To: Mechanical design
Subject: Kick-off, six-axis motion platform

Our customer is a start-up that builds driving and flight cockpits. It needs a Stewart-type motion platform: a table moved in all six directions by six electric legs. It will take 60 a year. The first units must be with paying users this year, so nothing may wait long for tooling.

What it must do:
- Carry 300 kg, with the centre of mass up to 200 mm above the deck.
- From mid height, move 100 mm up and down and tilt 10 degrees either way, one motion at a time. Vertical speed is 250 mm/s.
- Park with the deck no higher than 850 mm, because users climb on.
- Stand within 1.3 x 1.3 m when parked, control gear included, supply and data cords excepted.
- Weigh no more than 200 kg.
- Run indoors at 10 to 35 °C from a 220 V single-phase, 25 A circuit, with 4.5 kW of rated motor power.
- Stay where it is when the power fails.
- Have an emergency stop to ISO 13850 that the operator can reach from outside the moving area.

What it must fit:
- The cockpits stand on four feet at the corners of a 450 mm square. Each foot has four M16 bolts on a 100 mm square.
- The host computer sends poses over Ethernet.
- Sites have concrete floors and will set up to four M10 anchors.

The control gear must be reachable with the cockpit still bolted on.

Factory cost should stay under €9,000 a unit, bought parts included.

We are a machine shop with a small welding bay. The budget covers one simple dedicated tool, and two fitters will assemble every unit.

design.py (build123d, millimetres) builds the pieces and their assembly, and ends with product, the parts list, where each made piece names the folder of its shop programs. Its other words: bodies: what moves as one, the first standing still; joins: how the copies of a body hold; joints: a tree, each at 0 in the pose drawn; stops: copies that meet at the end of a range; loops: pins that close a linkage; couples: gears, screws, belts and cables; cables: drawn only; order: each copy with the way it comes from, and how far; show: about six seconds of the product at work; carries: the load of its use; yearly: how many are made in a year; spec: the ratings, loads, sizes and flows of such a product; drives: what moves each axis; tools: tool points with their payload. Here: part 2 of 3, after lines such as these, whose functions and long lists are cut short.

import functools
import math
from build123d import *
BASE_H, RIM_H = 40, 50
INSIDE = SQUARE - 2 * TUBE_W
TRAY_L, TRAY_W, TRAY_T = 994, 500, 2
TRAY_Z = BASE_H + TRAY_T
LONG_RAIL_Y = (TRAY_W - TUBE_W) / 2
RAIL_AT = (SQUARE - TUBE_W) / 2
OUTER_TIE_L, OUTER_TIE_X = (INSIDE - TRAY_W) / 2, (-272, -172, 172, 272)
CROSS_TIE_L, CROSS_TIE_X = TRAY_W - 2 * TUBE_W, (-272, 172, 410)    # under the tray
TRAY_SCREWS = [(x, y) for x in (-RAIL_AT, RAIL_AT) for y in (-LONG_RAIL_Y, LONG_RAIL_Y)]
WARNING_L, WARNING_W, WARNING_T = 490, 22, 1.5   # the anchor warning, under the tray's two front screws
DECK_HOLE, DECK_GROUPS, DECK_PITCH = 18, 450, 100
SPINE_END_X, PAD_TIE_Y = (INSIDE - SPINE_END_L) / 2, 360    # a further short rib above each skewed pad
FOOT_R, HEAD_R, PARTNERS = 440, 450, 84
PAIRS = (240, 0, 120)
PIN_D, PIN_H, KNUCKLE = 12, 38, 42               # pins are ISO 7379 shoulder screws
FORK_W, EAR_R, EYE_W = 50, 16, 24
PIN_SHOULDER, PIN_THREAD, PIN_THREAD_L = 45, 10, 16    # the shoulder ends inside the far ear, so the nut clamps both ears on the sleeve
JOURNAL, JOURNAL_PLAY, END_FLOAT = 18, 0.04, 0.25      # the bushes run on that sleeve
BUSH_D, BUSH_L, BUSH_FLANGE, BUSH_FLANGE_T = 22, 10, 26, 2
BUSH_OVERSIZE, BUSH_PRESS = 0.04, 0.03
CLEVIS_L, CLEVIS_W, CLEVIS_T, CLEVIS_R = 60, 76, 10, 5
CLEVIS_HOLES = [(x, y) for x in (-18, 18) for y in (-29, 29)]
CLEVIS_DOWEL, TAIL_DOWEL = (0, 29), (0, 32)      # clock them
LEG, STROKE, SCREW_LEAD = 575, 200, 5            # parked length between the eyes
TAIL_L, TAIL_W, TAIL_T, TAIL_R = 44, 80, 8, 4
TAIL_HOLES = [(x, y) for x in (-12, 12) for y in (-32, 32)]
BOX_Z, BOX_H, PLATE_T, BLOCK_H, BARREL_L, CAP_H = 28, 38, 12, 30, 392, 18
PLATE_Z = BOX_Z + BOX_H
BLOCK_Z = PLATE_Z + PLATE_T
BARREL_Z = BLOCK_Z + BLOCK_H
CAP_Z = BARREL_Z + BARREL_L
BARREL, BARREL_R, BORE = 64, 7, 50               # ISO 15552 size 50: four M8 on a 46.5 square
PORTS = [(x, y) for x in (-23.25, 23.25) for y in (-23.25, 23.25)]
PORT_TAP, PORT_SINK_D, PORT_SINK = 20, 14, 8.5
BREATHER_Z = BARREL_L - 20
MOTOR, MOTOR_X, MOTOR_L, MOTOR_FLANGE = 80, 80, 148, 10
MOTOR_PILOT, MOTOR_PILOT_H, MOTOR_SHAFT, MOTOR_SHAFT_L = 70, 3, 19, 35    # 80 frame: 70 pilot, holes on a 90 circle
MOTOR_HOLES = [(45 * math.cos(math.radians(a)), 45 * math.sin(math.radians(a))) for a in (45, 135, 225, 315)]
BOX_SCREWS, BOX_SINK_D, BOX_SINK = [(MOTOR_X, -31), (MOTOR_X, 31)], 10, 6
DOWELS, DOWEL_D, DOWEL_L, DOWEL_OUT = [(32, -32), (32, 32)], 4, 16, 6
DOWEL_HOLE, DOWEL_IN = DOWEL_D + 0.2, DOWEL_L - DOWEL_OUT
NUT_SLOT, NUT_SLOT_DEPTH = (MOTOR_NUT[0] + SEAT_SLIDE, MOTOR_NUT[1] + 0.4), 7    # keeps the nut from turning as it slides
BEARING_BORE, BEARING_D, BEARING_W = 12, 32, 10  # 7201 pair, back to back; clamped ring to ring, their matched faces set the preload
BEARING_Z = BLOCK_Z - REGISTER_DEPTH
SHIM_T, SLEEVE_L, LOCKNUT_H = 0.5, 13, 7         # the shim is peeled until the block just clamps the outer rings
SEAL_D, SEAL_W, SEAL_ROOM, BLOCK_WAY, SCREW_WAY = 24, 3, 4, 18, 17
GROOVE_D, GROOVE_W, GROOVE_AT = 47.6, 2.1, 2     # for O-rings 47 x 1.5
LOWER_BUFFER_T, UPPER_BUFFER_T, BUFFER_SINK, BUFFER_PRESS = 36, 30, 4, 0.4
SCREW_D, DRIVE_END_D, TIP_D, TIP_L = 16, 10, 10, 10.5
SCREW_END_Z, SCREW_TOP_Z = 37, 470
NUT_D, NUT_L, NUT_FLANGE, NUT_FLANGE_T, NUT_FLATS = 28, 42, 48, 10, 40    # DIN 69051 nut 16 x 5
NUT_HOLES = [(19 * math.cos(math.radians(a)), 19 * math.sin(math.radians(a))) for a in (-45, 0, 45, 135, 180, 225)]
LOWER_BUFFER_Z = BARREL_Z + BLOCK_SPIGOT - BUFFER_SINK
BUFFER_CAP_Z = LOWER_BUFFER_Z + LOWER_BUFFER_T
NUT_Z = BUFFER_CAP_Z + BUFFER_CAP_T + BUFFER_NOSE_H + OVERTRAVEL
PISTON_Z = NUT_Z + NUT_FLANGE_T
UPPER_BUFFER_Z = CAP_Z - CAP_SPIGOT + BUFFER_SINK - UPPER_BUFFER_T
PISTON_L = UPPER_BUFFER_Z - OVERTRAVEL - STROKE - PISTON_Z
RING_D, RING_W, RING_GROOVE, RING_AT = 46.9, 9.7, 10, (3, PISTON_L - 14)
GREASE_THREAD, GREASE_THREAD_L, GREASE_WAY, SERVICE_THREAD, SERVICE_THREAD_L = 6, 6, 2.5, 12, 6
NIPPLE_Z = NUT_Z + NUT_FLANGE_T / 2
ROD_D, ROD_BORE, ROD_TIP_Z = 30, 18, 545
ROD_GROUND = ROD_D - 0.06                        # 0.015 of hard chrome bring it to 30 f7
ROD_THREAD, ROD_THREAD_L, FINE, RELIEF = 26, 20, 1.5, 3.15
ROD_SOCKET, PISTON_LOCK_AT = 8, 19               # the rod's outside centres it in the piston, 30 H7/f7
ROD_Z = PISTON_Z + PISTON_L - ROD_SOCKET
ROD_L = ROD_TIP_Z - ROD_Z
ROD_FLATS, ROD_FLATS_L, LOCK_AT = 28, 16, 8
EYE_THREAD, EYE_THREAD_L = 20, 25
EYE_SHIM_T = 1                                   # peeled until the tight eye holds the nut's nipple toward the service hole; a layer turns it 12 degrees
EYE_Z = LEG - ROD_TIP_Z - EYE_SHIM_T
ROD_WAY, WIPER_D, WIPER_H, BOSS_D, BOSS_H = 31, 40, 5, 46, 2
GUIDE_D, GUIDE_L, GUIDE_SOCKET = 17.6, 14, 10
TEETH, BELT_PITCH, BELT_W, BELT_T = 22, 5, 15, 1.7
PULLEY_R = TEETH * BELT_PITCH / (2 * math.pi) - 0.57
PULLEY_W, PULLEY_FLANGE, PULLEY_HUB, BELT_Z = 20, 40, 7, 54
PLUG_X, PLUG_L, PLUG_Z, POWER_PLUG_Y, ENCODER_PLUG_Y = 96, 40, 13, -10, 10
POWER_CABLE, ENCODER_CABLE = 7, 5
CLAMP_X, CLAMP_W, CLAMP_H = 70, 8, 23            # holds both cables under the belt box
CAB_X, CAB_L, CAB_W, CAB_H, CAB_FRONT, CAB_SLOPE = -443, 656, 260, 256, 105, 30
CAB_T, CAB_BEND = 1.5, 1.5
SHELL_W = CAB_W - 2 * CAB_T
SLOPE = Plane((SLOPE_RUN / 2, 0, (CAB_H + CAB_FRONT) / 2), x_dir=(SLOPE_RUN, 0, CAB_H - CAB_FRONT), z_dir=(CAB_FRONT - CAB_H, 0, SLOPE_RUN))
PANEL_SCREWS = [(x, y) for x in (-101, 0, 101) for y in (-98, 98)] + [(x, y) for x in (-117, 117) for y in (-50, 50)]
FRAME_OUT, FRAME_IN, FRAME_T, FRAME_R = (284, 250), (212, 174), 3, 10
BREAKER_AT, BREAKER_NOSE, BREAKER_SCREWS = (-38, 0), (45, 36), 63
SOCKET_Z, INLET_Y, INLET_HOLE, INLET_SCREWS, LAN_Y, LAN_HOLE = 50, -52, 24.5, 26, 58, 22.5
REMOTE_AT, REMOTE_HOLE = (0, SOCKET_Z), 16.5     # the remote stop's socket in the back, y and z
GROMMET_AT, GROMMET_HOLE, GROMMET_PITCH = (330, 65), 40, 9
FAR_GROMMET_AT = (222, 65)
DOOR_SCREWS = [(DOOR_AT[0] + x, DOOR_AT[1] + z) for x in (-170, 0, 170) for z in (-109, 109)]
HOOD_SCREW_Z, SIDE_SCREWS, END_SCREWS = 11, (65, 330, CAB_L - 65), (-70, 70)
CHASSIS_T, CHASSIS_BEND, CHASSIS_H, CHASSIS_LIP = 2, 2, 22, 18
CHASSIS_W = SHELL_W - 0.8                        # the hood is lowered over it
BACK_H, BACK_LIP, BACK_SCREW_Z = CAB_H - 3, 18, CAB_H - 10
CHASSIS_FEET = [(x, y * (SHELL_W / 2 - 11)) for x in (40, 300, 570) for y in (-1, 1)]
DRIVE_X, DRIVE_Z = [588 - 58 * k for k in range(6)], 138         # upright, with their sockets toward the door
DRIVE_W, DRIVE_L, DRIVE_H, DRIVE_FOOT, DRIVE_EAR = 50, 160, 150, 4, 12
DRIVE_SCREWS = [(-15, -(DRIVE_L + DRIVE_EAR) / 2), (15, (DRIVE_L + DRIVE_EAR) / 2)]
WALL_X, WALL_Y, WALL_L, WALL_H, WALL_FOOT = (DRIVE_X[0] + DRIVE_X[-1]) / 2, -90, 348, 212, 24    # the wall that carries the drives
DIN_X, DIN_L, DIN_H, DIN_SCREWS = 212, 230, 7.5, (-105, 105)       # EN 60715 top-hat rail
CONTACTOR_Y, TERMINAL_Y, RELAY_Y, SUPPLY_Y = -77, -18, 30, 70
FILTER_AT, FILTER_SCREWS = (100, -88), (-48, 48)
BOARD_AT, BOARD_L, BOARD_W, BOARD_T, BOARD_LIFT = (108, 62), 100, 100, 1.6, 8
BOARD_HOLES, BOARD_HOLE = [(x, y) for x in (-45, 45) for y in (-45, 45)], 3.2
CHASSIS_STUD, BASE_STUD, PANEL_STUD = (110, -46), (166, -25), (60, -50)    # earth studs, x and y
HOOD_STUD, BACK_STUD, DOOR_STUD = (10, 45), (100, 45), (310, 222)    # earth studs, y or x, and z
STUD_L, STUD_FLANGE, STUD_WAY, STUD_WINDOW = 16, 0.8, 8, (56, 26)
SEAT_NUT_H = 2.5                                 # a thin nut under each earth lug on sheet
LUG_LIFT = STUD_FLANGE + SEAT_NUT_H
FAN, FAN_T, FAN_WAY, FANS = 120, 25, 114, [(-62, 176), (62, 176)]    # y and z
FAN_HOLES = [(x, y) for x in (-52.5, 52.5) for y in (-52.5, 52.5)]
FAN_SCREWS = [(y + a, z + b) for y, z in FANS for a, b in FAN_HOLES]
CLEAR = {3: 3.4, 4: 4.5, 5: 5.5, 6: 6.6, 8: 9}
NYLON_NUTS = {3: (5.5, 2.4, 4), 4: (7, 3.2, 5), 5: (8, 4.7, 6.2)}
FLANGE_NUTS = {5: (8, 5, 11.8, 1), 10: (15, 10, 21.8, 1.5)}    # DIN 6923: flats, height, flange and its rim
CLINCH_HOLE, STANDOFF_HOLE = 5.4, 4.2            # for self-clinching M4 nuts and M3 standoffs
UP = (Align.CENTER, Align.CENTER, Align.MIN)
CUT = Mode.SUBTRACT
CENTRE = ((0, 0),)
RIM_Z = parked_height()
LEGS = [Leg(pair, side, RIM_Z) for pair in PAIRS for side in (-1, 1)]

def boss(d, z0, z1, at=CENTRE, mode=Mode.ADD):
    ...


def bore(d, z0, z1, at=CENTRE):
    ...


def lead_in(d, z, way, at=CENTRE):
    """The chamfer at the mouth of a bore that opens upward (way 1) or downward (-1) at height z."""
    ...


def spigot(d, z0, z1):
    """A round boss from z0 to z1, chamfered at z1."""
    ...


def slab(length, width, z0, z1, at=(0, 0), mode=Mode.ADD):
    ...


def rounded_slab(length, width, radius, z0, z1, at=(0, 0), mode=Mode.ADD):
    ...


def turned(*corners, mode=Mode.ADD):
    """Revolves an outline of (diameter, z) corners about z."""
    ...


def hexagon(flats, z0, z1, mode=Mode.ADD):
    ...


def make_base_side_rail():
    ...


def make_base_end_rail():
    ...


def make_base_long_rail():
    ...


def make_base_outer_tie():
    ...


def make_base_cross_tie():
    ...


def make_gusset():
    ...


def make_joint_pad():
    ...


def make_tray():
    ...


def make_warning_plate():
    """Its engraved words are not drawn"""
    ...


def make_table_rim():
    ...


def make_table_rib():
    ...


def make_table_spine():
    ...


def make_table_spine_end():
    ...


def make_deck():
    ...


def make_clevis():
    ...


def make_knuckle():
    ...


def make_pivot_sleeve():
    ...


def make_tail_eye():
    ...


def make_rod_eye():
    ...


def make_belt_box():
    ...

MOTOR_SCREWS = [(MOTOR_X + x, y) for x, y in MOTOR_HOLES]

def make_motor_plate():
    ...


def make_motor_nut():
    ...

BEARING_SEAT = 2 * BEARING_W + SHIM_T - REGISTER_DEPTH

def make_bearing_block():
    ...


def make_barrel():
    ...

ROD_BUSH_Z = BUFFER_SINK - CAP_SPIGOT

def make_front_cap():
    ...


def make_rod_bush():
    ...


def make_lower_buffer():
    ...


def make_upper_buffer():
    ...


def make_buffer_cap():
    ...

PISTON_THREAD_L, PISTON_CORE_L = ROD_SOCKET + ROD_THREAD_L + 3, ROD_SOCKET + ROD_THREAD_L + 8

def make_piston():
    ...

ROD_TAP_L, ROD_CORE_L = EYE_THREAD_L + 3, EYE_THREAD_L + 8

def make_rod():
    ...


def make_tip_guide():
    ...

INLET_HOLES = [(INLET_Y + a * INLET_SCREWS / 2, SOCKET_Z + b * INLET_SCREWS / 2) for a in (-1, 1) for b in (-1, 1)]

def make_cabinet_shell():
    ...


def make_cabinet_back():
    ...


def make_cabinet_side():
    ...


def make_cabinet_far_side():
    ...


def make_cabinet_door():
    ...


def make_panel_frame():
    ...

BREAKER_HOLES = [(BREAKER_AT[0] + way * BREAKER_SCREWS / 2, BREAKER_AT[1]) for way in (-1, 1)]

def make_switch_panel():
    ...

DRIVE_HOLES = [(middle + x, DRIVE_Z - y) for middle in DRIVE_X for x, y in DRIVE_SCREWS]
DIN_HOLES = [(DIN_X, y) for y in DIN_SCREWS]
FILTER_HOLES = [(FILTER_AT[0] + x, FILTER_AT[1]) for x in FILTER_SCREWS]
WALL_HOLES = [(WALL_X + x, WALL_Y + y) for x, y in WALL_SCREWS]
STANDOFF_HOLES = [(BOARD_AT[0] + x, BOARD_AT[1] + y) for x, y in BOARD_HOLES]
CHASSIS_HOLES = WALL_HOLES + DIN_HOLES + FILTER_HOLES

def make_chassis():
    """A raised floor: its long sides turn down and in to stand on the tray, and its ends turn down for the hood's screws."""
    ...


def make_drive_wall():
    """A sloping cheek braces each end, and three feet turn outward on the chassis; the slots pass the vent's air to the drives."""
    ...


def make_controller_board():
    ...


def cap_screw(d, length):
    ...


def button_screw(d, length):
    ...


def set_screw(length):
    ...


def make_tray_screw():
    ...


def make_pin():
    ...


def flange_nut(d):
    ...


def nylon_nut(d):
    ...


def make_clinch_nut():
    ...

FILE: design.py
def make_eye_bush():
    outer, inner = BUSH_D + BUSH_PRESS, JOURNAL + BUSH_OVERSIZE
    with BuildPart() as bush:
        turned((inner, -BUSH_L), (BUSH_D - 1, -BUSH_L), (outer, 0.5 - BUSH_L), (outer, 0), (BUSH_FLANGE, 0), (BUSH_FLANGE, BUSH_FLANGE_T - 0.5),
               (BUSH_FLANGE - 1, BUSH_FLANGE_T), (inner + 1, BUSH_FLANGE_T), (inner, BUSH_FLANGE_T - 0.5))
    return bush.part


@functools.cache
def ring(outer, inner, high):
    with BuildPart() as piece:
        boss(outer, 0, high)
        bore(inner, 0, high)
    return piece.part


def make_guide_ring():
    with BuildPart() as band:
        add(ring(BORE - 0.1, RING_D, RING_W))
        slab(BORE, 2, 0, RING_W, (BORE / 2, 0), CUT)
    return band.part


def make_dowel():
    with BuildPart() as dowel:
        turned((0, 0), (DOWEL_D - 0.8, 0), (DOWEL_D, 0.6), (DOWEL_D, DOWEL_L - 0.6), (DOWEL_D - 0.8, DOWEL_L), (0, DOWEL_L))
    return dowel.part


def make_bearing_outer():
    with BuildPart() as outer:
        turned((18.5, 0.3), (26, 0.3), (26, 0), (BEARING_D - 0.8, 0), (BEARING_D, 0.4), (BEARING_D, BEARING_W - 0.4), (BEARING_D - 0.8, BEARING_W),
               (26, BEARING_W), (26, BEARING_W - 0.3), (18.5, BEARING_W - 0.3))
    return outer.part


def make_locknut():
    """Square, with the hole for its set screw in the corner on +x."""
    with BuildPart() as nut:
        with Locations(Rot(0, 0, 45)):
            slab(19, 19, 0, LOCKNUT_H - 1)
        boss(24, 0, LOCKNUT_H, mode=Mode.INTERSECT)
        boss(18, 0, LOCKNUT_H)
        bore(BEARING_BORE, 0, LOCKNUT_H)
        with Locations(Plane.YZ.shift_origin((0, 0, 3))):
            bore(4, 0, BEARING_D)
    return nut.part


def make_shaft_seal():
    with BuildPart() as seal:
        turned((SEAL_D, 0), (SEAL_D, SEAL_W), (SEAL_D - 3, SEAL_W), (SEAL_D - 3, 1), (SCREW_D + 2.5, 1), (SCREW_D + 1, SEAL_W - 0.4), (SCREW_D, SEAL_W - 0.6), (SCREW_D + 1.5, 0))
    return seal.part


def make_wiper():
    with BuildPart() as wiper:
        turned((ROD_D + 2, 0), (WIPER_D, 0), (WIPER_D, WIPER_H), (ROD_D + 5, WIPER_H), (ROD_D + 1.5, WIPER_H + 3), (ROD_GROUND, WIPER_H + 3), (ROD_D + 2, WIPER_H - 1))
    return wiper.part


def make_o_ring():
    with BuildPart() as o_ring:
        Torus((47 + 1.5) / 2, 1.5 / 2)
    return o_ring.part


def make_grease_nipple():
    with BuildPart() as nipple:
        boss(GREASE_THREAD, -5, 0)
        hexagon(7, 0, 3)
        with Locations((0, 0, 1)):
            Cone(0.8, 2.6, 2, align=UP, mode=CUT)
        bore(1.6, -5, 1)
    return nipple.part


def make_service_plug():
    with BuildPart() as plug:
        turned((0, -SERVICE_THREAD_L), (SERVICE_THREAD, -SERVICE_THREAD_L), (SERVICE_THREAD, 0), (15, 0), (15, 1.5), (13, 2.5), (0, 2.5))
        slab(10, 1.6, 0.5, 2.5, mode=CUT)
    return plug.part


def make_breather():
    with BuildPart() as breather:
        boss(5, -4, 0)
        hexagon(8, 0, 3)
        bore(2.5, -4, 2)
        bore(6, 2.5, 3)
    return breather.part


# Parallel keys to DIN 6885: width, length, height of the middle along the leg, depth in the shaft
MOTOR_KEY, SCREW_KEY = (6, 25, 59.5, 3.5), (3, 20, 48, 1.8)


def key_body(key, shaft, z=0, mode=Mode.ADD):
    width, length, middle, depth = key
    with BuildSketch(Plane.YZ.offset(shaft / 2 - depth), mode=Mode.PRIVATE) as outline:
        with Locations((0, middle - z)):
            SlotOverall(length, width, rotation=90)
    extrude(outline.sketch, width, mode=mode)


def key_top(key, shaft):
    return shaft / 2 - key[3] + key[0]


def make_key(key, shaft):
    with BuildPart() as piece:
        key_body(key, shaft, key[2])
    return piece.part


PULLEY_TOP = BELT_Z + PULLEY_W / 2
HUB_SCREW = (PULLEY_W + PULLEY_HUB) / 2


def make_ball_screw():
    """The ball track, from shoulder to tip, is left plain at its outside diameter"""
    shoulder, tip = BEARING_Z + 2 * BEARING_W + SLEEVE_L, SCREW_TOP_Z - TIP_L
    with BuildPart() as screw:
        turned((0, SCREW_END_Z), (DRIVE_END_D - 1, SCREW_END_Z), (DRIVE_END_D, SCREW_END_Z + 0.5), (DRIVE_END_D, PULLEY_TOP), (BEARING_BORE, PULLEY_TOP),
               (BEARING_BORE, shoulder), (SCREW_D, shoulder), (SCREW_D, tip), (TIP_D - 0.05, tip), (TIP_D - 0.05, SCREW_TOP_Z), (0, SCREW_TOP_Z))
        key_body(SCREW_KEY, DRIVE_END_D, mode=CUT)
        bore(5, SCREW_TOP_Z - 12, SCREW_TOP_Z)
    return screw.part


def make_ball_nut():
    with BuildPart() as nut:
        boss(NUT_FLANGE, 0, NUT_FLANGE_T)
        slab(NUT_FLANGE, NUT_FLATS, 0, NUT_FLANGE_T, mode=Mode.INTERSECT)
        spigot(NUT_D - 0.05, NUT_FLANGE_T, NUT_L)
        bore(SCREW_D + 0.1, 0, NUT_L)
        bore(CLEAR[5], 0, NUT_FLANGE_T, NUT_HOLES)
        with Locations(Plane.ZX.shift_origin((0, 0, NUT_FLANGE_T / 2))):
            bore(GREASE_THREAD, NUT_FLATS / 2 - GREASE_THREAD_L, NUT_FLATS / 2)
            bore(GREASE_WAY, 0, NUT_FLATS / 2)
    return nut.part


def make_pulley(shaft, key, hub, flanged):
    """HTD 5M, with its hub on the +z side. The motor's flanges guide the belt; the screw's pulley has none, and slides into it."""
    half = PULLEY_W / 2
    with BuildPart() as pulley:
        with BuildSketch():
            Circle(PULLEY_R)
            with PolarLocations(PULLEY_R - 0.55, TEETH):
                Circle(1.6, mode=CUT)
        extrude(amount=half, both=True)
        if flanged:
            boss(PULLEY_FLANGE, -half, 1.5 - half)
            boss(PULLEY_FLANGE, half - 1.5, half)
        boss(hub, half, half + PULLEY_HUB)
        bore(shaft + 0.02, -half, half + PULLEY_HUB)
        lead_in(shaft, -half, -1)
        slab(key_top(key, shaft) + 0.2, key[0] + 0.02, -half, half + PULLEY_HUB, ((key_top(key, shaft) + 0.2) / 2, 0), CUT)
        with Locations(Plane.YZ.shift_origin((0, 0, HUB_SCREW))):
            bore(4, 0, hub)
    return pulley.part


def make_belt():
    """Only the belt's back is drawn, without its 54 teeth"""
    with BuildPart() as belt:
        with BuildSketch():
            with Locations((MOTOR_X / 2, 0)):
                SlotCenterToCenter(MOTOR_X, 2 * (PULLEY_R + BELT_T))
                SlotCenterToCenter(MOTOR_X, 2 * PULLEY_R + 0.02, mode=CUT)
        extrude(amount=BELT_W / 2, both=True)
    return belt.part


BRAKE_Z, STATOR_END, ENCODER_Z = 74, 102, 112
POWER_OUTLET, ENCODER_OUTLET = (MOTOR / 2 + 6, 0, 78), (MOTOR / 2 + 7, 0, 128)


def make_servo_motor():
    with BuildPart() as motor:
        rounded_slab(MOTOR, MOTOR, 7, 0, ENCODER_Z)
        with BuildSketch(Plane.XY.offset(MOTOR_FLANGE)):
            with GridLocations(MOTOR, MOTOR, 2, 2):
                RectangleRounded(31, 31, 7)
        extrude(amount=ENCODER_Z, mode=CUT)
        with BuildSketch(Plane.XY.offset(MOTOR_FLANGE + 6)):
            with PolarLocations(MOTOR / 2, 4), Locations((0, -20), (0, -15), (0, 15), (0, 20)):
                Rectangle(3, 2)
        extrude(amount=STATOR_END - MOTOR_FLANGE - 6, mode=CUT)
        with BuildSketch(Plane.XY.offset(ENCODER_Z)) as cover:
            Rectangle(MOTOR - 4, MOTOR - 4)
            chamfer(cover.vertices(), 20)
            fillet(cover.vertices(), 12)
        extrude(amount=MOTOR_L - ENCODER_Z)
        fillet(motor.edges().group_by(Axis.Z)[-1], 3)
        rounded_slab(24, 22, 3, POWER_OUTLET[2], POWER_OUTLET[2] + 26, (MOTOR / 2, 0))
        rounded_slab(14, 18, 3, ENCODER_OUTLET[2] - 10, ENCODER_OUTLET[2] + 10, (MOTOR / 2, 0))
        # The screws of both outlets, and the seams of flange and brake housing
        with Locations(Plane.YZ):
            boss(4.5, MOTOR / 2, MOTOR / 2 + 13.2, [(y, POWER_OUTLET[2] + 19) for y in (-5, 5)])
            boss(3.5, MOTOR / 2, MOTOR / 2 + 8.2, [(y, ENCODER_OUTLET[2] + 6.5) for y in (-3.8, 3.8)])
        with BuildSketch(*[Plane.XY.offset(z) for z in (MOTOR_FLANGE + 3, BRAKE_Z)]):
            Rectangle(MOTOR + 2, MOTOR + 2)
            Rectangle(MOTOR - 1.2, MOTOR - 1.2, mode=CUT)
        extrude(amount=0.8, mode=CUT)
        spigot(MOTOR_PILOT, 0, -MOTOR_PILOT_H)
        bore(6, 0, MOTOR_FLANGE, MOTOR_HOLES)
        bore(MOTOR_SHAFT + 1.1, -MOTOR_PILOT_H, STATOR_END + 0.1)
    return motor.part


def make_motor_shaft():
    with BuildPart() as shaft:
        boss(MOTOR_SHAFT + 1, -MOTOR_PILOT_H, STATOR_END)
        spigot(MOTOR_SHAFT, -MOTOR_PILOT_H, -MOTOR_SHAFT_L)
        key_body(MOTOR_KEY, MOTOR_SHAFT, BLOCK_Z, CUT)
    return shaft.part


def make_lead_plug(width):
    """A latched plug in its socket, lying along x."""
    with BuildPart() as plug:
        Box(PLUG_L, width - 3, width - 3)
        Box(PLUG_L / 2, width, width)
        fillet(plug.edges().filter_by(Axis.X), 1.5)
        slab(10, 5, -width / 2 - 2, 0)
    return plug.part


def make_cable_clamp():
    with BuildPart() as clamp:
        rounded_slab(CLAMP_W, 32, 2, -CLAMP_H, 0)
        bore(CLEAR[4], -CLAMP_H, 0)
        with Locations(Plane.YZ):
            for d, y in ((POWER_CABLE, POWER_PLUG_Y), (ENCODER_CABLE, ENCODER_PLUG_Y)):
                bore(d + 0.2, -CLAMP_W, CLAMP_W, [(y, PLUG_Z - BOX_Z)])
    return clamp.part


# Sockets on a drive's face, with y running down it: position and size
DRIVE_PORTS = {"can in": (-12, -62, 14, 16), "can out": (12, -62, 14, 16), "safety in": (-12, -40, 14, 16), "safety out": (12, -40, 14, 16),
               "mains": (-12, -4, 14, 36), "encoder": (12, 40, 10, 20), "motor": (-12, 60, 14, 30)}
DRIVE_TOP = DRIVE_H + 14


def make_servo_drive():
    """Its fins run upright, with its own fan at their lower end; the fan's wheel is not drawn"""
    with BuildPart() as drive:
        slab(DRIVE_W, DRIVE_L + 2 * DRIVE_EAR, 0, DRIVE_FOOT)
        rounded_slab(DRIVE_W, DRIVE_L, 2, 0, DRIVE_H)
        with Locations((DRIVE_W / 2, 0, 46)), Locations(*[(0, 0, z) for z in range(-36, 37, 8)]):
            Box(36, DRIVE_L, 5, mode=CUT)
        with Locations(Plane.ZX.shift_origin((2, 0, 46))):
            bore(38, DRIVE_L / 2 - 12, DRIVE_L / 2)
        for x, y, wide, long in DRIVE_PORTS.values():
            slab(wide, long, DRIVE_H, DRIVE_TOP, (x, y))
        slab(16, 30, DRIVE_H - 1, DRIVE_H, (12, -4), CUT)
        bore(CLEAR[4], 0, DRIVE_FOOT, DRIVE_SCREWS)
    return drive.part


def make_din_rail():
    with BuildPart() as rail:
        slab(27, DIN_L, 0, DIN_H)
        slab(35, DIN_L, DIN_H - 1, DIN_H)
        slab(25, DIN_L, 1, DIN_H, mode=CUT)
        bore(CLEAR[4], 0, 1, [(0, y) for y in DIN_SCREWS])
    return rail.part


# Length, width, heights of terminals and nose
CONTACTOR, TERMINAL, RELAY, SUPPLY = (76, 45, 50, 80), (66, 72, 34, 48), (90, 22.5, 70, 98), (90, 55, 70, 100)


def rail_module(length, width, shoulder, high):
    """A module that snaps over the lips of the rail, whose top is z = 0."""
    with BuildPart() as module:
        slab(length, width, 0, shoulder)
        slab(length - 32, width, shoulder, high)
        with BuildSketch(Plane.XZ):
            Polygon((17.5, 0), (17.5, -1.05), (16.9, -1.05), (17.9, -4), (19, -4), (19, 0), align=None)
            mirror(about=Plane.YZ)
        extrude(amount=width / 2, both=True)
        for way in (-1, 1):
            for x in (17, 19.5):
                slab(1, width, 0, 14, (way * x, 0), CUT)
    return module.part


FILTER_L, FILTER_H = 80, 40


def make_mains_filter():
    with BuildPart() as unit:
        slab(FILTER_L + 28, 24, 0, 1.5)
        rounded_slab(FILTER_L, 52, 4, 0, FILTER_H)
        bore(CLEAR[4], 0, 1.5, [(x, 0) for x in FILTER_SCREWS])
    return unit.part


def make_filter_terminals():
    with BuildPart() as block:
        slab(12, 30, 0, 8)
        bore(5, 6, 8, [(0, -7), (0, 7)])
    return block.part


def make_fan():
    with BuildPart() as fan:
        rounded_slab(FAN, FAN, 5, 0, FAN_T)
        bore(FAN_WAY + 1, 0, FAN_T)
        bore(CLEAR[4], 0, FAN_T, FAN_HOLES)
        boss(42, 0, FAN_T - 2)
        slab(FAN - 2, 5, 0, 2.5)
        slab(5, FAN - 2, 0, 2.5)
        with PolarLocations(37, 7), Locations(Pos(0, 0, 13) * Rot(35, 0, 0)):
            Box(36, 26, 1.5)
    return fan.part


BREAKER_L, BREAKER_DEPTH = 82, 48


def make_breaker():
    with BuildPart() as breaker:
        slab(BREAKER_L, BREAKER_NOSE[1], -BREAKER_DEPTH, 0)
        slab(*BREAKER_NOSE, 0, 7)
        slab(8, 8, 7, 9, (14, 10))
        slab(16, 15, -3, 7, (-6, 8), CUT)
        bore(5, -9, 0, [(way * BREAKER_SCREWS / 2, 0) for way in (-1, 1)])
    return breaker.part


def make_breaker_handle():
    with BuildPart() as handle:
        slab(16, 15, -3, 10, (-6, 8))
        slab(7, 15, 10, 18, (-8, 8))
        fillet(handle.edges().group_by(Axis.Z)[-1], 1.5)
    return handle.part


INLET_BACK, POWER_PLUG_L, LAN_BACK, LAN_PLUG_L = 16, 82, 24, 52
DUST_CAP_D, DUST_CAP_AT, DUST_CAP_ANGLE = 29, 31, 130
LAN_NOSE_W, LAN_NOSE_H, LATCH_W, LATCH_BARB, LATCH_Z = 16.2, 14.2, 6, 0.5, 8


def make_power_inlet():
    with BuildPart() as inlet:
        rounded_slab(34, 34, 4, 0, 3)
        boss(24, -4, 16)
        bore(CLEAR[3], 0, 3, [(y - INLET_Y, z - SOCKET_Z) for y, z in INLET_HOLES])
    return inlet.part


def make_inlet_insert():
    with BuildPart() as insert:
        boss(22, -INLET_BACK, -4)
    return insert.part


def make_power_plug():
    with BuildPart() as plug:
        turned((24, 6), (28, 6), (29, 8), (29, 24), (26, 26), (23, 26), (23, 38), (26, 39), (26, 48), (22, 49), (22, 56), (25, 57), (25, 76), (18, POWER_PLUG_L),
               (0, POWER_PLUG_L), (0, 16), (24, 16))
        with PolarLocations(14.9, 18):
            bore(2, 8, 24)
    return plug.part


def make_lan_socket():
    """Its dust cap hangs on a strap below the plug."""
    with BuildPart() as socket:
        turned((0, -LAN_BACK), (22, -LAN_BACK), (22, 0), (31, 0), (31, 3), (26, 4), (26, 14), (0, 14))
        slab(LAN_NOSE_W, LAN_NOSE_H, 2, 14, mode=CUT)
        slab(LATCH_W, 2 * LATCH_BARB, 2, LATCH_Z, (0, LAN_NOSE_H / 2), mode=CUT)
        with Locations(Rot(0, 0, DUST_CAP_ANGLE)):
            slab(DUST_CAP_AT - 14, 6, 1, 2.5, (DUST_CAP_AT / 2 + 7, 0))
            boss(DUST_CAP_D, 2, 16, [(DUST_CAP_AT, 0)])
            bore(DUST_CAP_D - 3, 4, 16, [(DUST_CAP_AT, 0)])
    return socket.part


def make_lan_nut():
    with BuildPart() as nut:
        hexagon(27, -CAB_T - 5, -CAB_T)
        bore(22, -CAB_T - 5, -CAB_T)
    return nut.part


def make_lan_plug():
    """The latch of its RJ45 nose catches in the socket."""
    with BuildPart() as plug:
        slab(LAN_NOSE_W, LAN_NOSE_H, 2, 14)
        with BuildSketch(Plane.YZ):
            Polygon((LAN_NOSE_H / 2, 4), (LAN_NOSE_H / 2 + LATCH_BARB, LATCH_Z), (LAN_NOSE_H / 2, LATCH_Z), align=None)
        extrude(amount=LATCH_W / 2, both=True)
        turned((0, 14), (22, 14), (22, 30), (16, 34), (8, LAN_PLUG_L), (0, LAN_PLUG_L))
    return plug.part


# IEC 61076-2-101 connector: the plug screws into the socket with M12 x 1, and the socket into its nut with M16 x 1.5.
REMOTE_THREAD, REMOTE_NECK, REMOTE_FLATS, REMOTE_NUT_H = 12, 16, 19, 3
REMOTE_BACK, REMOTE_FLANGE, REMOTE_FRONT, REMOTE_PLUG_L = 10, 4, 13, 48


def make_remote_socket():
    with BuildPart() as socket:
        boss(REMOTE_NECK, -REMOTE_BACK, REMOTE_FRONT)
        hexagon(REMOTE_FLATS, 0, REMOTE_FLANGE)
        bore(REMOTE_THREAD, REMOTE_FLANGE, REMOTE_FRONT)
    return socket.part


def make_remote_nut():
    with BuildPart() as nut:
        hexagon(REMOTE_FLATS, 0, REMOTE_NUT_H)
        bore(REMOTE_NECK, 0, REMOTE_NUT_H)
    return nut.part


def make_remote_plug():
    """Its cord leads to the stop box at the operator's place; the box is not drawn, and the plug is drawn as one piece with the clip over its coupling ring"""
    with BuildPart() as plug:
        boss(REMOTE_THREAD, REMOTE_FLANGE, REMOTE_FRONT)
        turned((0, REMOTE_FRONT), (REMOTE_NECK + 0.4, REMOTE_FRONT), (REMOTE_NECK + 0.4, REMOTE_FLANGE + 0.5), (20, REMOTE_FLANGE + 0.5), (20, 27), (13, 27),
               (13, 38), (8, REMOTE_PLUG_L), (0, REMOTE_PLUG_L))
    return plug.part


def make_grommet():
    with BuildPart() as grommet:
        turned((0, 1), (34, 1), (36, 3), (45, 3), (48, 1.5), (48, 0), (GROMMET_HOLE + 0.4, 0), (GROMMET_HOLE + 0.4, -CAB_T), (44, -CAB_T), (42, -CAB_T - 2.5), (0, -CAB_T - 2.5))
        for d, row in ((POWER_CABLE, -1), (ENCODER_CABLE, 1)):
            bore(d + 0.2, -5, 5, [(k * GROMMET_PITCH, row * GROMMET_PITCH / 2) for k in (-1, 0, 1)])
    return grommet.part


def make_earth_stud():
    with BuildPart() as piece:
        boss(6.5, 0, STUD_FLANGE)
        spigot(5, 0, STUD_L)
    return piece.part


def plain_nut(d, high):
    with BuildPart() as nut:
        hexagon(NYLON_NUTS[d][0], 0, high)
        bore(d, 0, high)
    return nut.part


def make_earth_lug():
    with BuildPart() as lug:
        boss(10, 0, 1)
        slab(8, 5, 0, 1, (-6, 0))
        slab(8, 5, 0, 5, (-13, 0))
        bore(5.3, 0, 1)
    return lug.part


# ================================================================ where the copies stand
FLIP = Rot(180, 0, 0)
ALONG_X, ALONG_Y = Rot(0, 90, 0), Rot(-90, 0, 0)
CABINET = Pos(CAB_X, 0, TRAY_Z)
FLOOR = CABINET * Pos(0, 0, CHASSIS_H)
PANEL = CABINET * SLOPE.location
BREAKER = PANEL * Pos(*BREAKER_AT, -CAB_T)
INLET = CABINET * Pos(0, INLET_Y, SOCKET_Z) * Rot(0, -90, 0)
LAN = CABINET * Pos(0, LAN_Y, SOCKET_Z) * Rot(0, -90, 0)
REMOTE = CABINET * Pos(CAB_L + CAB_T, *REMOTE_AT) * ALONG_X
DIN = FLOOR * Pos(DIN_X, 0, DIN_H)
BOARD = FLOOR * Pos(*BOARD_AT, BOARD_LIFT)
DRIVE_PLACES = [CABINET * Pos(x, WALL_Y + CHASSIS_T, DRIVE_Z) * ALONG_Y for x in DRIVE_X]
FAN_PLACES = [CABINET * Pos(CAB_L, y, z) * Rot(0, -90, 0) for y, z in FANS]
NEAR_SIDE, FAR_SIDE, DOOR_PLACE = (CABINET * Pos(0, y, 0) * Rot(90, 0, 0) for y in (-SHELL_W / 2, CAB_W / 2, CAB_W / 2 + CAB_T))
GROMMETS = {-1: GROMMET_AT, 1: FAR_GROMMET_AT}


def on_legs(frames, spots):
    """The places `spots` in the named frames of each leg, leg by leg."""
    return [getattr(leg, frame).location * spot for leg in LEGS for frame in frames.split() for spot in spots]


def at(z, points=CENTRE, turn=Location()):
    return [Pos(x, y, z) * turn for x, y in points]


def both_sides(z, axis, half):
    return [Pos(0, 0, z) * axis * flip * Pos(0, 0, half) for flip in (Location(), FLIP)]


def copies(places, piece):
    return [place * piece for place in places]


def round_frame(z, angles):
    return [Rot(0, 0, angle) * Pos(0, -RAIL_AT, z) for angle in angles]


PIN_ENDS = list(zip(both_sides(0, ALONG_X, FORK_W / 2), both_sides(KNUCKLE, ALONG_Y, FORK_W / 2)))
PIN_PLACES, PIN_NUT_PLACES = on_legs("lower upper", PIN_ENDS[0]), on_legs("lower upper", PIN_ENDS[1])
BUSH_PLACES = (on_legs("lower upper", both_sides(0, ALONG_X, EYE_W / 2)) + on_legs("barrel", both_sides(0, ALONG_Y, EYE_W / 2))
               + on_legs("rod", both_sides(LEG, ALONG_Y, EYE_W / 2)))
SLEEVE_PLACES = on_legs("lower upper", [ALONG_X]) + on_legs("barrel", [ALONG_Y]) + on_legs("rod", at(LEG, CENTRE, ALONG_Y))
DOWEL_PLACES = (on_legs("barrel", at(PLATE_Z - DOWEL_OUT, DOWELS)) + on_legs("barrel", at(BOX_Z - DOWEL_OUT, [TAIL_DOWEL]))
                + on_legs("seat hanger", at(-DOWEL_IN, [CLEVIS_DOWEL])))

HOOD_SCREW_PLACES = ([CABINET * Pos(x, side * CAB_W / 2, HOOD_SCREW_Z) * Rot(-90 * side, 0, 0) for side in (-1, 1) for x in SIDE_SCREWS]
                     + [CABINET * Pos(x, y, HOOD_SCREW_Z) * Rot(0, turn, 0) for x, turn in ((0, -90), (CAB_L + CAB_T, 90)) for y in END_SCREWS]
                     + [CABINET * Pos(CAB_L + CAB_T, y, BACK_SCREW_Z) * ALONG_X for y in END_SCREWS]
                     + [DOOR_PLACE * place for place in at(0, DOOR_SCREWS, FLIP)])
GEAR_SCREW_PLACES = ([drive * place for drive in DRIVE_PLACES for place in at(DRIVE_FOOT, DRIVE_SCREWS)]
                     + [FLOOR * place for place in at(1, DIN_HOLES) + at(1.5, FILTER_HOLES) + at(CHASSIS_T, WALL_HOLES)])
# Clinch nuts, set by set: the piece that holds them, the way their bodies point, and where they sit
CLINCH_SETS = [("Chassis-1", (0, 0, -1), [(x, y, CHASSIS_H - CHASSIS_T) for x, y in CHASSIS_HOLES]),
               ("Chassis-1", (0, 0, 1), [(x, y, CHASSIS_T) for x, y in CHASSIS_FEET]),
               *[("Chassis-1", (0, -side, 0), [(x, side * (CHASSIS_W / 2 - CHASSIS_T), HOOD_SCREW_Z) for x in SIDE_SCREWS]) for side in (-1, 1)],
               *[("Chassis-1", (way, 0, 0), [(x + way * CHASSIS_T, y, HOOD_SCREW_Z) for y in END_SCREWS]) for x, way in ((CAB_T, 1), (CAB_L, -1))],
               ("Drive wall-1", (0, -1, 0), [(x, WALL_Y, z) for x, z in DRIVE_HOLES]),
               ("Cabinet far side-1", (0, -1, 0), [(x, SHELL_W / 2, z) for x, z in DOOR_SCREWS]),
               ("Cabinet shell-1", (-1, 0, 0), [(CAB_L - CAB_T, y, BACK_SCREW_Z) for y in END_SCREWS])]
CLINCH_PLACES = [CABINET * Plane(point, z_dir=way).location for _, way, points in CLINCH_SETS for point in points]
# Earth studs: the piece that each is welded to, its place, and the height of its lug.
# On the base's stud a serrated flange nut clamps and bonds the tray, bearing from 8 to 11.8 across, and is the lug's seat.
EARTH_POINTS = [("Base cross tie-1", CABINET * Pos(*BASE_STUD, -TRAY_T), TRAY_T + FLANGE_NUTS[5][1]), ("Chassis-1", FLOOR * Pos(*CHASSIS_STUD), LUG_LIFT),
                ("Cabinet shell-1", CABINET * Pos(CAB_T, *HOOD_STUD) * ALONG_X, LUG_LIFT),
                ("Switch panel-1", PANEL * Pos(*PANEL_STUD, -CAB_T) * Rot(0, 180, 0), LUG_LIFT),
                ("Cabinet back-1", CABINET * Pos(CAB_L, *BACK_STUD) * Rot(0, -90, 180), LUG_LIFT),
                ("Cabinet door-1", DOOR_PLACE * Pos(*DOOR_STUD, CAB_T), LUG_LIFT)]
LUG_PLACES = [place * Pos(0, 0, lift) for _, place, lift in EARTH_POINTS]
SET_SCREW_PLACES = on_legs("barrel", [Pos(key_top(SCREW_KEY, DRIVE_END_D) + 4, 0, BELT_Z - HUB_SCREW) * ALONG_X,
                                      Pos(MOTOR_X + key_top(MOTOR_KEY, MOTOR_SHAFT) + 4, 0, BELT_Z + HUB_SCREW) * ALONG_X])


def plug_places(y):
    return [leg.barrel.location * Pos(PLUG_X, leg.side * y, PLUG_Z) for leg in LEGS]


if __name__ == "__main__":
    base_z, rim_z = BASE_H / 2, RIM_Z + RIM_H / 2
    assembly = Compound(children=[
        *copies(round_frame(base_z, (0, 180)), make_base_side_rail()),  # Base side rail
        *copies(round_frame(base_z, (90, 270)), make_base_end_rail()),  # Base end rail
        *copies(at(base_z, [(0, -LONG_RAIL_Y), (0, LONG_RAIL_Y)]), make_base_long_rail()),  # Base long rail
        *copies(at(base_z, [(x, side * (TRAY_W + OUTER_TIE_L) / 2) for side in (-1, 1) for x in OUTER_TIE_X], Rot(0, 0, 90)), make_base_outer_tie()),  # Base outer tie
        *copies(at(base_z, [(x, 0) for x in CROSS_TIE_X], Rot(0, 0, 90)), make_base_cross_tie()),  # Base cross tie
        *copies([Rot(0, 0, angle) * Pos(-INSIDE / 2, -INSIDE / 2, 0) for angle in (0, 90, 180, 270)], make_gusset()),  # Gusset
        *copies([Rot(0, 0, pair) * Pos(FOOT_R, 0, BASE_H) for pair in PAIRS] + [Rot(0, 0, pair - 60) * Pos(HEAD_R, 0, RIM_Z) * FLIP for pair in PAIRS], make_joint_pad()),  # Joint pad
        Pos(0, 0, BASE_H) * make_tray(),  # Tray-1
        Pos(-RAIL_AT, 0, TRAY_Z) * make_warning_plate(),  # Warning plate-1
        *copies(at(TRAY_Z + WARNING_T, TRAY_SCREWS[:2]) + at(TRAY_Z, TRAY_SCREWS[2:]), make_tray_screw()),  # Tray screw
        *copies(round_frame(rim_z, (0, 90, 180, 270)), make_table_rim()),  # Table rim
        *copies(at(rim_z, [(-DECK_GROUPS / 2, 0), (DECK_GROUPS / 2, 0)], Rot(0, 0, 90)), make_table_rib()),  # Table rib
        Pos(0, 0, rim_z) * make_table_spine(),  # Table spine-1
        *copies(at(rim_z, [(-SPINE_END_X, 0), *[(SPINE_END_X, y) for y in (0, -PAD_TIE_Y, PAD_TIE_Y)]]), make_table_spine_end()),  # Table spine end
        Pos(0, 0, RIM_Z + RIM_H) * make_deck(),  # Deck-1

        *copies(on_legs("seat hanger", at(0)), make_clevis()),  # Clevis
        *copies(on_legs("seat hanger", at(CLEVIS_T, CLEVIS_HOLES)), cap_screw(8, 20)),  # Clevis screw
        *copies(on_legs("lower upper", at(0)), make_knuckle()),  # Knuckle
        *copies(PIN_PLACES, make_pin()),  # Pin
        *copies(PIN_NUT_PLACES, flange_nut(PIN_THREAD)),  # Pin nut
        *copies(BUSH_PLACES, make_eye_bush()),  # Eye bush
        *copies(SLEEVE_PLACES, make_pivot_sleeve()),  # Pivot sleeve

        *copies(on_legs("barrel", at(0)), make_tail_eye()),  # Tail eye
        *copies(on_legs("barrel", at(BOX_Z - TAIL_T, TAIL_HOLES, FLIP)), cap_screw(6, 55)),  # Tail screw
        *copies(on_legs("barrel", at(BOX_Z)), make_belt_box()),  # Belt box
        *copies(on_legs("barrel", at(BOX_Z + BOX_SINK, BOX_SCREWS, FLIP)), cap_screw(5, 40)),  # Box screw
        *copies(DOWEL_PLACES, make_dowel()),  # Dowel
        *copies(on_legs("barrel", at(PLATE_Z)), make_motor_plate()),  # Motor plate
        *copies(on_legs("barrel", at(PLATE_Z + PORT_SINK, PORTS, FLIP)), cap_screw(8, 50)),  # Block screw
        *copies(on_legs("barrel", at(BLOCK_Z)), make_bearing_block()),  # Bearing block
        *copies(on_legs("barrel", at(BEARING_Z) + at(BEARING_Z + BEARING_W)), make_bearing_outer()),  # Bearing outer ring
        *copies(on_legs("barrel", at(BEARING_Z) + at(BEARING_Z + BEARING_W)), ring(18.4, BEARING_BORE, BEARING_W)),  # Bearing inner ring
        *copies(on_legs("barrel", at(BEARING_Z - LOCKNUT_H)), make_locknut()),  # Locknut
        *copies(on_legs("barrel", at(BEARING_Z - LOCKNUT_H + 3, [(BEARING_BORE / 2 + 5, 0)], ALONG_X)), set_screw(5)),  # Locknut set screw
        *copies(on_legs("barrel", at(BEARING_Z + 2 * BEARING_W)), ring(BEARING_D - 0.2, 26, SHIM_T)),  # Bearing shim
        *copies(on_legs("barrel", at(BEARING_Z + 2 * BEARING_W)), ring(SCREW_D, BEARING_BORE, SLEEVE_L)),  # Seal sleeve
        *copies(on_legs("barrel", at(BLOCK_Z + BEARING_SEAT + SEAL_ROOM - SEAL_W)), make_shaft_seal()),  # Shaft seal
        *copies(on_legs("barrel", at(BARREL_Z + GROOVE_AT + GROOVE_W / 2) + at(CAP_Z - GROOVE_AT - GROOVE_W / 2)), make_o_ring()),  # O-ring
        *copies(on_legs("barrel", at(LOWER_BUFFER_Z)), make_lower_buffer()),  # Lower buffer
        *copies(on_legs("barrel", at(BUFFER_CAP_Z)), make_buffer_cap()),  # Buffer cap
        *copies(on_legs("barrel", at(BARREL_Z)), make_barrel()),  # Barrel
        *copies(on_legs("barrel", at(NIPPLE_Z, [(-BARREL / 2, 0)], Rot(0, -90, 0))), make_service_plug()),  # Service plug
        *copies(on_legs("barrel", at(BARREL_Z + BREATHER_Z, [(BARREL / 2, 0)], ALONG_X)), make_breather()),  # Breather
        *copies(on_legs("barrel", at(UPPER_BUFFER_Z + UPPER_BUFFER_T, CENTRE, FLIP)), make_upper_buffer()),  # Upper buffer
        *copies(on_legs("barrel", at(CAP_Z)), make_front_cap()),  # Front cap
        *copies(on_legs("barrel", at(CAP_Z + CAP_H - PORT_SINK, PORTS)), cap_screw(8, 25)),  # Cap screw
        *copies(on_legs("barrel", at(CAP_Z + ROD_BUSH_Z)), make_rod_bush()),  # Rod bush
        *copies(on_legs("barrel", at(CAP_Z + CAP_H + BOSS_H - WIPER_H)), make_wiper()),  # Wiper

        *copies(on_legs("barrel", at(BLOCK_Z, [(MOTOR_X, 0)])), make_servo_motor()),  # Servo motor
        *copies(on_legs("barrel", at(BLOCK_Z, [(MOTOR_X, 0)])), make_motor_shaft()),  # Motor shaft
        *copies(on_legs("barrel", at(BLOCK_Z + MOTOR_FLANGE, MOTOR_SCREWS)), cap_screw(5, 20)),  # Motor screw
        *copies(on_legs("barrel", at(PLATE_Z + NUT_SLOT_DEPTH, MOTOR_SCREWS, FLIP)), make_motor_nut()),  # Motor nut
        *copies(on_legs("barrel", at(MOTOR_KEY[2], [(MOTOR_X, 0)])), make_key(MOTOR_KEY, MOTOR_SHAFT)),  # Motor key
        *copies(on_legs("barrel", at(BELT_Z, [(MOTOR_X, 0)])), make_pulley(MOTOR_SHAFT, MOTOR_KEY, 32, True)),  # Motor pulley
        *copies(on_legs("barrel", at(BELT_Z)), make_belt()),  # Belt
        *copies(on_legs("barrel", at(BELT_Z, CENTRE, FLIP)), make_pulley(DRIVE_END_D, SCREW_KEY, 22, False)),  # Screw pulley
        *copies(on_legs("barrel", at(SCREW_KEY[2])), make_key(SCREW_KEY, DRIVE_END_D)),  # Screw key
        *copies(SET_SCREW_PLACES, set_screw(4)),  # Pulley set screw
        *copies(on_legs("barrel", at(0)), make_ball_screw()),  # Ball screw
        *copies(on_legs("barrel", at(SCREW_TOP_Z - GUIDE_SOCKET)), make_tip_guide()),  # Tip guide
        *copies(on_legs("barrel", at(SCREW_TOP_Z - GUIDE_SOCKET + GUIDE_L)), cap_screw(5, 12)),  # Tip screw
        *copies(plug_places(POWER_PLUG_Y), make_lead_plug(18)),  # Motor plug
        *copies(plug_places(ENCODER_PLUG_Y), make_lead_plug(15)),  # Encoder plug
        *copies([leg.barrel.location * Pos(CLAMP_X, 0, BOX_Z) * Rot(0, 0, 90 - 90 * leg.side) for leg in LEGS], make_cable_clamp()),  # Cable clamp
        *copies(on_legs("barrel", at(BOX_Z - CLAMP_H, [(CLAMP_X, 0)], FLIP)), button_screw(4, 30)),  # Clamp screw

        *copies(on_legs("piston", at(NUT_Z)), make_ball_nut()),  # Ball nut
        *copies(on_legs("piston", at(NIPPLE_Z, [(0, NUT_FLATS / 2)], ALONG_Y)), make_grease_nipple()),  # Grease nipple
        *copies(on_legs("piston", at(NUT_Z, NUT_HOLES, FLIP)), cap_screw(5, 20)),  # Flange screw
        *copies(on_legs("piston", at(PISTON_Z)), make_piston()),  # Piston
        *copies(on_legs("piston", [Pos(0, 0, PISTON_Z + z + (RING_GROOVE - RING_W) / 2) for z in RING_AT]), make_guide_ring()),  # Guide ring
        *copies(on_legs("piston", at(PISTON_Z + PISTON_L - PISTON_LOCK_AT, [(ROD_THREAD / 2 + 10, 0)], ALONG_X)), set_screw(10)),  # Piston set screw
        *copies(on_legs("rod", at(ROD_Z)), make_rod()),  # Rod
        *copies(on_legs("rod", at(ROD_TIP_Z - LOCK_AT, [(0, EYE_THREAD / 2 + 4)], ALONG_Y)), set_screw(4)),  # Rod set screw
        *copies(on_legs("rod", at(ROD_TIP_Z)), ring(ROD_FLATS, EYE_THREAD + 0.2, EYE_SHIM_T)),  # Eye shim
        *copies(on_legs("rod", at(LEG - EYE_Z)), make_rod_eye()),  # Rod eye

        CABINET * make_chassis(),  # Chassis-1
        *copies([CABINET * place for place in at(-TRAY_T, CHASSIS_FEET, FLIP)], button_screw(4, 8)),  # Chassis screw
        CABINET * make_cabinet_shell(),  # Cabinet shell-1
        NEAR_SIDE * make_cabinet_side(),  # Cabinet side-1
        FAR_SIDE * make_cabinet_far_side(),  # Cabinet far side-1
        DOOR_PLACE * make_cabinet_door(),  # Cabinet door-1
        CABINET * Pos(CAB_L, 0, 0) * Plane.YZ.location * make_cabinet_back(),  # Cabinet back-1
        *copies(CLINCH_PLACES, make_clinch_nut()),  # Clinch nut
        *copies(HOOD_SCREW_PLACES, button_screw(4, 8)),  # Hood screw
        *copies([CABINET * Pos(x, side * CAB_W / 2, z) * Rot(0, 0, 90 + 90 * side) * Rot(90, 0, 0) for side, (x, z) in GROMMETS.items()], make_grommet()),  # Grommet
        PANEL * Pos(0, 0, -CAB_T - FRAME_T) * make_panel_frame(),  # Panel frame-1
        PANEL * Pos(0, 0, -CAB_T) * make_switch_panel(),  # Switch panel-1
        *copies([PANEL * place for place in at(0, PANEL_SCREWS)], button_screw(3, 6)),  # Panel screw
        BREAKER * make_breaker(),  # Breaker-1
        BREAKER * make_breaker_handle(),  # Breaker handle-1
        *copies([PANEL * place for place in at(0, BREAKER_HOLES)], button_screw(5, 8)),  # Breaker screw
        INLET * make_power_inlet(),  # Power inlet-1
        INLET * make_inlet_insert(),  # Inlet insert-1
        *copies([CABINET * Pos(-3, y, z) * Rot(0, -90, 0) for y, z in INLET_HOLES], button_screw(3, 10)),  # Inlet screw
        *copies([CABINET * Pos(CAB_T, y, z) * ALONG_X for y, z in INLET_HOLES], nylon_nut(3)),  # Inlet nut
        INLET * make_power_plug(),  # Power plug-1
        LAN * make_lan_socket(),  # Network socket-1
        LAN * make_lan_nut(),  # Network socket nut-1
        LAN * make_lan_plug(),  # Network plug-1
        REMOTE * make_remote_socket(),  # Remote stop socket-1
        REMOTE * Pos(0, 0, -CAB_T) * FLIP * make_remote_nut(),  # Remote stop socket nut-1
        REMOTE * make_remote_plug(),  # Remote stop plug-1
        *copies(DRIVE_PLACES, make_servo_drive()),  # Servo drive
        FLOOR * Pos(DIN_X, 0, 0) * make_din_rail(),  # Equipment rail-1
        DIN * Pos(0, CONTACTOR_Y, 0) * rail_module(*CONTACTOR),  # Contactor-1
        DIN * Pos(0, SUPPLY_Y, 0) * rail_module(*SUPPLY),  # Power supply-1
        DIN * Pos(0, TERMINAL_Y, 0) * rail_module(*TERMINAL),  # Terminal block-1
        DIN * Pos(0, RELAY_Y, 0) * rail_module(*RELAY),  # Safety relay-1
        FLOOR * Pos(*FILTER_AT) * make_mains_filter(),  # Mains filter-1
        *copies([FLOOR * Pos(*FILTER_AT) * Pos(end * (FILTER_L / 2 - 10), 0, FILTER_H) for end in (-1, 1)], make_filter_terminals()),  # Filter terminals
        *copies([place for _, place, _ in EARTH_POINTS], make_earth_stud()),  # Earth stud
        *copies([place * Pos(0, 0, -SEAT_NUT_H) for place in LUG_PLACES[1:]], plain_nut(5, SEAT_NUT_H)),  # Earth seat nut
        CABINET * Pos(*BASE_STUD) * flange_nut(5),  # Earth flange nut-1
        *copies(LUG_PLACES, make_earth_lug()),  # Earth lug
        *copies([place * Pos(0, 0, 1) for place in LUG_PLACES], nylon_nut(5)),  # Earth nut
        FLOOR * Pos(WALL_X, WALL_Y, 0) * make_drive_wall(),  # Drive wall-1
        *copies(GEAR_SCREW_PLACES, cap_screw(4, 8)),  # Gear screw
        *copies(FAN_PLACES, make_fan()),  # Fan
        *copies([CABINET * Pos(CAB_L + CAB_T, y, z) * ALONG_X for y, z in FAN_SCREWS], button_screw(4, 35)),  # Fan screw
        *copies([CABINET * Pos(CAB_L - FAN_T, y, z) * Rot(0, -90, 0) for y, z in FAN_SCREWS], nylon_nut(4)),  # Fan nut
        *copies([FLOOR * place for place in at(-CHASSIS_T, STANDOFF_HOLES)], ring(STANDOFF_HOLE, 3, CHASSIS_T + BOARD_LIFT)),  # Standoff
        BOARD * make_controller_board(),  # Controller board-1
        *copies([BOARD * place for place in at(BOARD_T, BOARD_HOLES)], button_screw(3, 6)),  # Board screw
    ])


# ================================================================ the product
def made(name, material, finish):
    return {name: {"folder": name.lower().replace(" ", "_"), "material": material, "finish": finish}}


def bought(name, finish, material=None, grams=None, *threads):
    entry = {"bought": name, "finish": finish, "material": material, "grams": grams, "threads": list(threads)}
    return {key: value for key, value in entry.items() if value}


def thread(male, d, pitch, start, end):
    return {"male": male, "d": d, "pitch": pitch, "from": list(start), "to": list(end)}


BLACK, WHITE, DARK = "black paint", "#e4e3dc paint", "blackened steel"
MOTOR_NAME = "AC servo motor, 80 frame, 750 W 220 V, 2.39 N m at 3000 rpm, spring-applied brake 3.2 N m 24 V 10 W, battery-less multi-turn absolute encoder"
SCREW_NAME = "rolled ball screw 16 x 5 C7 with flanged nut SFU1605, M6 grease port in one flat, ends machined"
BEARING_NAME = "angular-contact ball bearing 7201 B 2RS, 12 x 32 x 10, flush-ground for pairing, light preload"
BREAKER_NAME = "residual-current circuit breaker, 2-pole, C25 30 mA 230 V, with front-mounting clips"
INLET_NAME = "circular power connector WS24, 3-pin, 250 V 25 A, flange socket with plug"
LAN_NAME = "panel RJ45 feed-through connector M22 with plug and captive dust cap"

PIECES = {}
for name in ("Base side rail", "Base end rail", "Base long rail", "Base outer tie", "Base cross tie", "Gusset", "Joint pad",
             "Table rim", "Table rib", "Table spine", "Table spine end", "Deck"):
    PIECES |= made(name, "mild steel S235", BLACK)
for name in ("Tray", "Cabinet shell", "Cabinet side", "Cabinet far side", "Cabinet door", "Cabinet back", "Panel frame", "Switch panel"):
    PIECES |= made(name, "steel DC01", WHITE)
for name in ("Chassis", "Drive wall"):
    PIECES |= made(name, "galvanised steel DX51D", "zinc steel")
for name in ("Clevis", "Knuckle", "Tail eye"):
    PIECES |= made(name, "steel C45", DARK)
for name in ("Belt box", "Motor plate", "Bearing block", "Front cap"):
    PIECES |= made(name, "aluminium 6061-T6", BLACK)
for name in ("Lower buffer", "Upper buffer"):
    PIECES |= made(name, "TPU", "#c8902a plastic")
PIECES |= (made("Barrel", "aluminium 6063-T6", "aluminium") | made("Piston", "aluminium 6061-T6", "aluminium") | made("Rod", "steel C45", "chrome")
           | made("Rod eye", "steel C45", "zinc steel") | made("Pivot sleeve", "bearing steel 100Cr6", "steel")
           | made("Buffer cap", "aluminium 6061-T6", "aluminium") | made("Motor nut", "mild steel S235", DARK)
           | made("Tip guide", "acetal (POM)", "white plastic") | made("Controller board", "FR4", "green plastic"))
PIECES["Piston"]["threads"] = [thread(False, ROD_THREAD, FINE, (0, 0, PISTON_L - ROD_SOCKET), (0, 0, PISTON_L - PISTON_THREAD_L))]
PIECES["Rod"]["threads"] = [thread(True, ROD_THREAD, FINE, (0, 0, -ROD_THREAD_L), (0, 0, -RELIEF)), thread(False, EYE_THREAD, FINE, (0, 0, ROD_L), (0, 0, ROD_L - ROD_TAP_L))]
PIECES["Rod eye"]["threads"] = [thread(True, EYE_THREAD, FINE, (0, 0, -EYE_THREAD_L), (0, 0, -RELIEF))]
PIECES |= {name: bought(size, DARK) for name, size in {
    "Clevis screw": "ISO4762 M8x20", "Tail screw": "ISO4762 M6x55", "Box screw": "ISO4762 M5x40", "Block screw": "ISO4762 M8x50", "Cap screw": "ISO4762 M8x25",
    "Motor screw": "ISO4762 M5x20", "Tip screw": "ISO4762 M5x12", "Flange screw": "ISO4762 M5x20", "Pulley set screw": "ISO4026 M4x4", "Piston set screw": "ISO4026 M4x10",
    "Rod set screw": "ISO4026 M4x4", "Locknut set screw": "ISO4026 M4x5", "Breaker screw": "ISO7380 M5x8", "Clamp screw": "ISO7380 M4x30"}.items()}
PIECES |= {name: bought(size, "zinc steel") for name, size in {
    "Tray screw": "ISO7045 M5x10", "Chassis screw": "ISO7380 M4x8", "Hood screw": "ISO7380 M4x8", "Panel screw": "ISO7380 M3x6", "Inlet screw": "ISO7380 M3x10",
    "Inlet nut": "ISO10511 M3", "Earth seat nut": "ISO4035 M5", "Earth nut": "ISO7040 M5", "Clinch nut": "CLINCH M4", "Standoff": "STANDOFF M3x10",
    "Gear screw": "ISO4762 M4x8", "Fan screw": "ISO7380 M4x35", "Fan nut": "ISO10511 M4", "Board screw": "ISO7380 M3x6", "Dowel": "ISO2338 4x16"}.items()}
PIECES |= {
    "Pin": bought("shoulder screw ISO 7379 12 x 45, M10, class 12.9", DARK, "alloy steel 42CrMo4", 64,
                  thread(True, PIN_THREAD, 1.5, (0, 0, -PIN_SHOULDER), (0, 0, -PIN_SHOULDER - PIN_THREAD_L))),
    "Pin nut": bought("serrated flange nut DIN 6923 M10, class 10", DARK, "bolt steel 23MnB4", 12, thread(False, PIN_THREAD, 1.5, (0, 0, 0), (0, 0, FLANGE_NUTS[PIN_THREAD][1]))),
    "Earth flange nut": bought("serrated flange nut DIN 6923 M5, class 8", "zinc steel", "steel", 2, thread(False, 5, 0.8, (0, 0, 0), (0, 0, FLANGE_NUTS[5][1]))),
    "Eye bush": bought("flanged self-lubricating bush 18 E7 x 22 r6 x 12, flange 26 x 2, graphite-plugged high-tensile brass, 50 MPa running", "brass", "brass", 14),
    "Rod bush": bought("self-lubricating bush 30 E7 x 36 r6 x 25, graphite-plugged bronze", "bronze", "phosphor bronze", 60),
    "Bearing outer ring": bought(BEARING_NAME, "steel", "bearing steel 100Cr6", 26),
    "Bearing inner ring": bought(BEARING_NAME, "steel", "bearing steel 100Cr6", 11),
    "Locknut": bought("ball-screw locknut RN12, M12 x 1", DARK, "steel C45", 11, thread(False, BEARING_BORE, 1, (0, 0, 0), (0, 0, LOCKNUT_H)), thread(False, 4, 0.7, (11.5, 0, 3), (6, 0, 3))),
    "Bearing shim": bought("laminated peel shim 26 x 32 x 1, layers of 0.05", "steel", "stainless steel 304", 1),
    "Seal sleeve": bought("hardened and ground inner ring IR 12 x 16 x 13", "steel", "bearing steel 100Cr6", 9),
    "Shaft seal": bought("radial shaft seal G 16 x 24 x 3", "black rubber", "rubber NBR", 2),
    "Wiper": bought("rod wiper seal GA 30 x 40 x 5/8", "black rubber", "rubber NBR", 8),
    "O-ring": bought("ORING 47x1.5", "black rubber", "rubber NBR"),
    "Guide ring": bought("PTFE guide band 9.7 x 1.5 for a 50 bore", "brown plastic", "PTFE", 5) | {"flexible": True},
    "Grease nipple": bought("flush grease nipple DIN 3405 M6", "zinc steel", "steel", 2, thread(True, GREASE_THREAD, 1, (0, 0, 0), (0, 0, -5))),
    "Service plug": bought("slotted blanking plug M12 x 1.5, thread 6 long", "light grey plastic", "PA6", 1, thread(True, SERVICE_THREAD, FINE, (0, 0, 0), (0, 0, -SERVICE_THREAD_L))),
    "Eye shim": bought("laminated peel shim 20 x 28 x 2, layers of 0.05", "steel", "stainless steel 304", 2),
    "Breather": bought("sintered breather plug M5", "brass", "brass C360", 2, thread(True, 5, 0.8, (0, 0, 0), (0, 0, -4))),
    "Servo motor": bought(MOTOR_NAME, BLACK, "aluminium", 2700),
    "Motor shaft": bought(MOTOR_NAME, "steel", "steel", 330),
    "Motor key": bought("parallel key DIN 6885 A 6 x 6 x 25", "steel", "steel C45", 7),
    "Screw key": bought("parallel key DIN 6885 A 3 x 3 x 20", "steel", "steel C45", 1.4),
    "Motor pulley": bought("timing pulley HTD 22-5M-15 with two flanges, bore 19 with keyway", "aluminium", "aluminium", 42, thread(False, 4, 0.7, (16, 0, HUB_SCREW), (12.2, 0, HUB_SCREW))),
    "Screw pulley": bought("timing pulley HTD 22-5M-15 without flanges, bore 10 with keyway", "aluminium", "aluminium", 44, thread(False, 4, 0.7, (11, 0, HUB_SCREW), (6.4, 0, HUB_SCREW))),
    "Belt": bought("toothed belt HTD 270-5M-15", "black rubber", "rubber CR", 16),
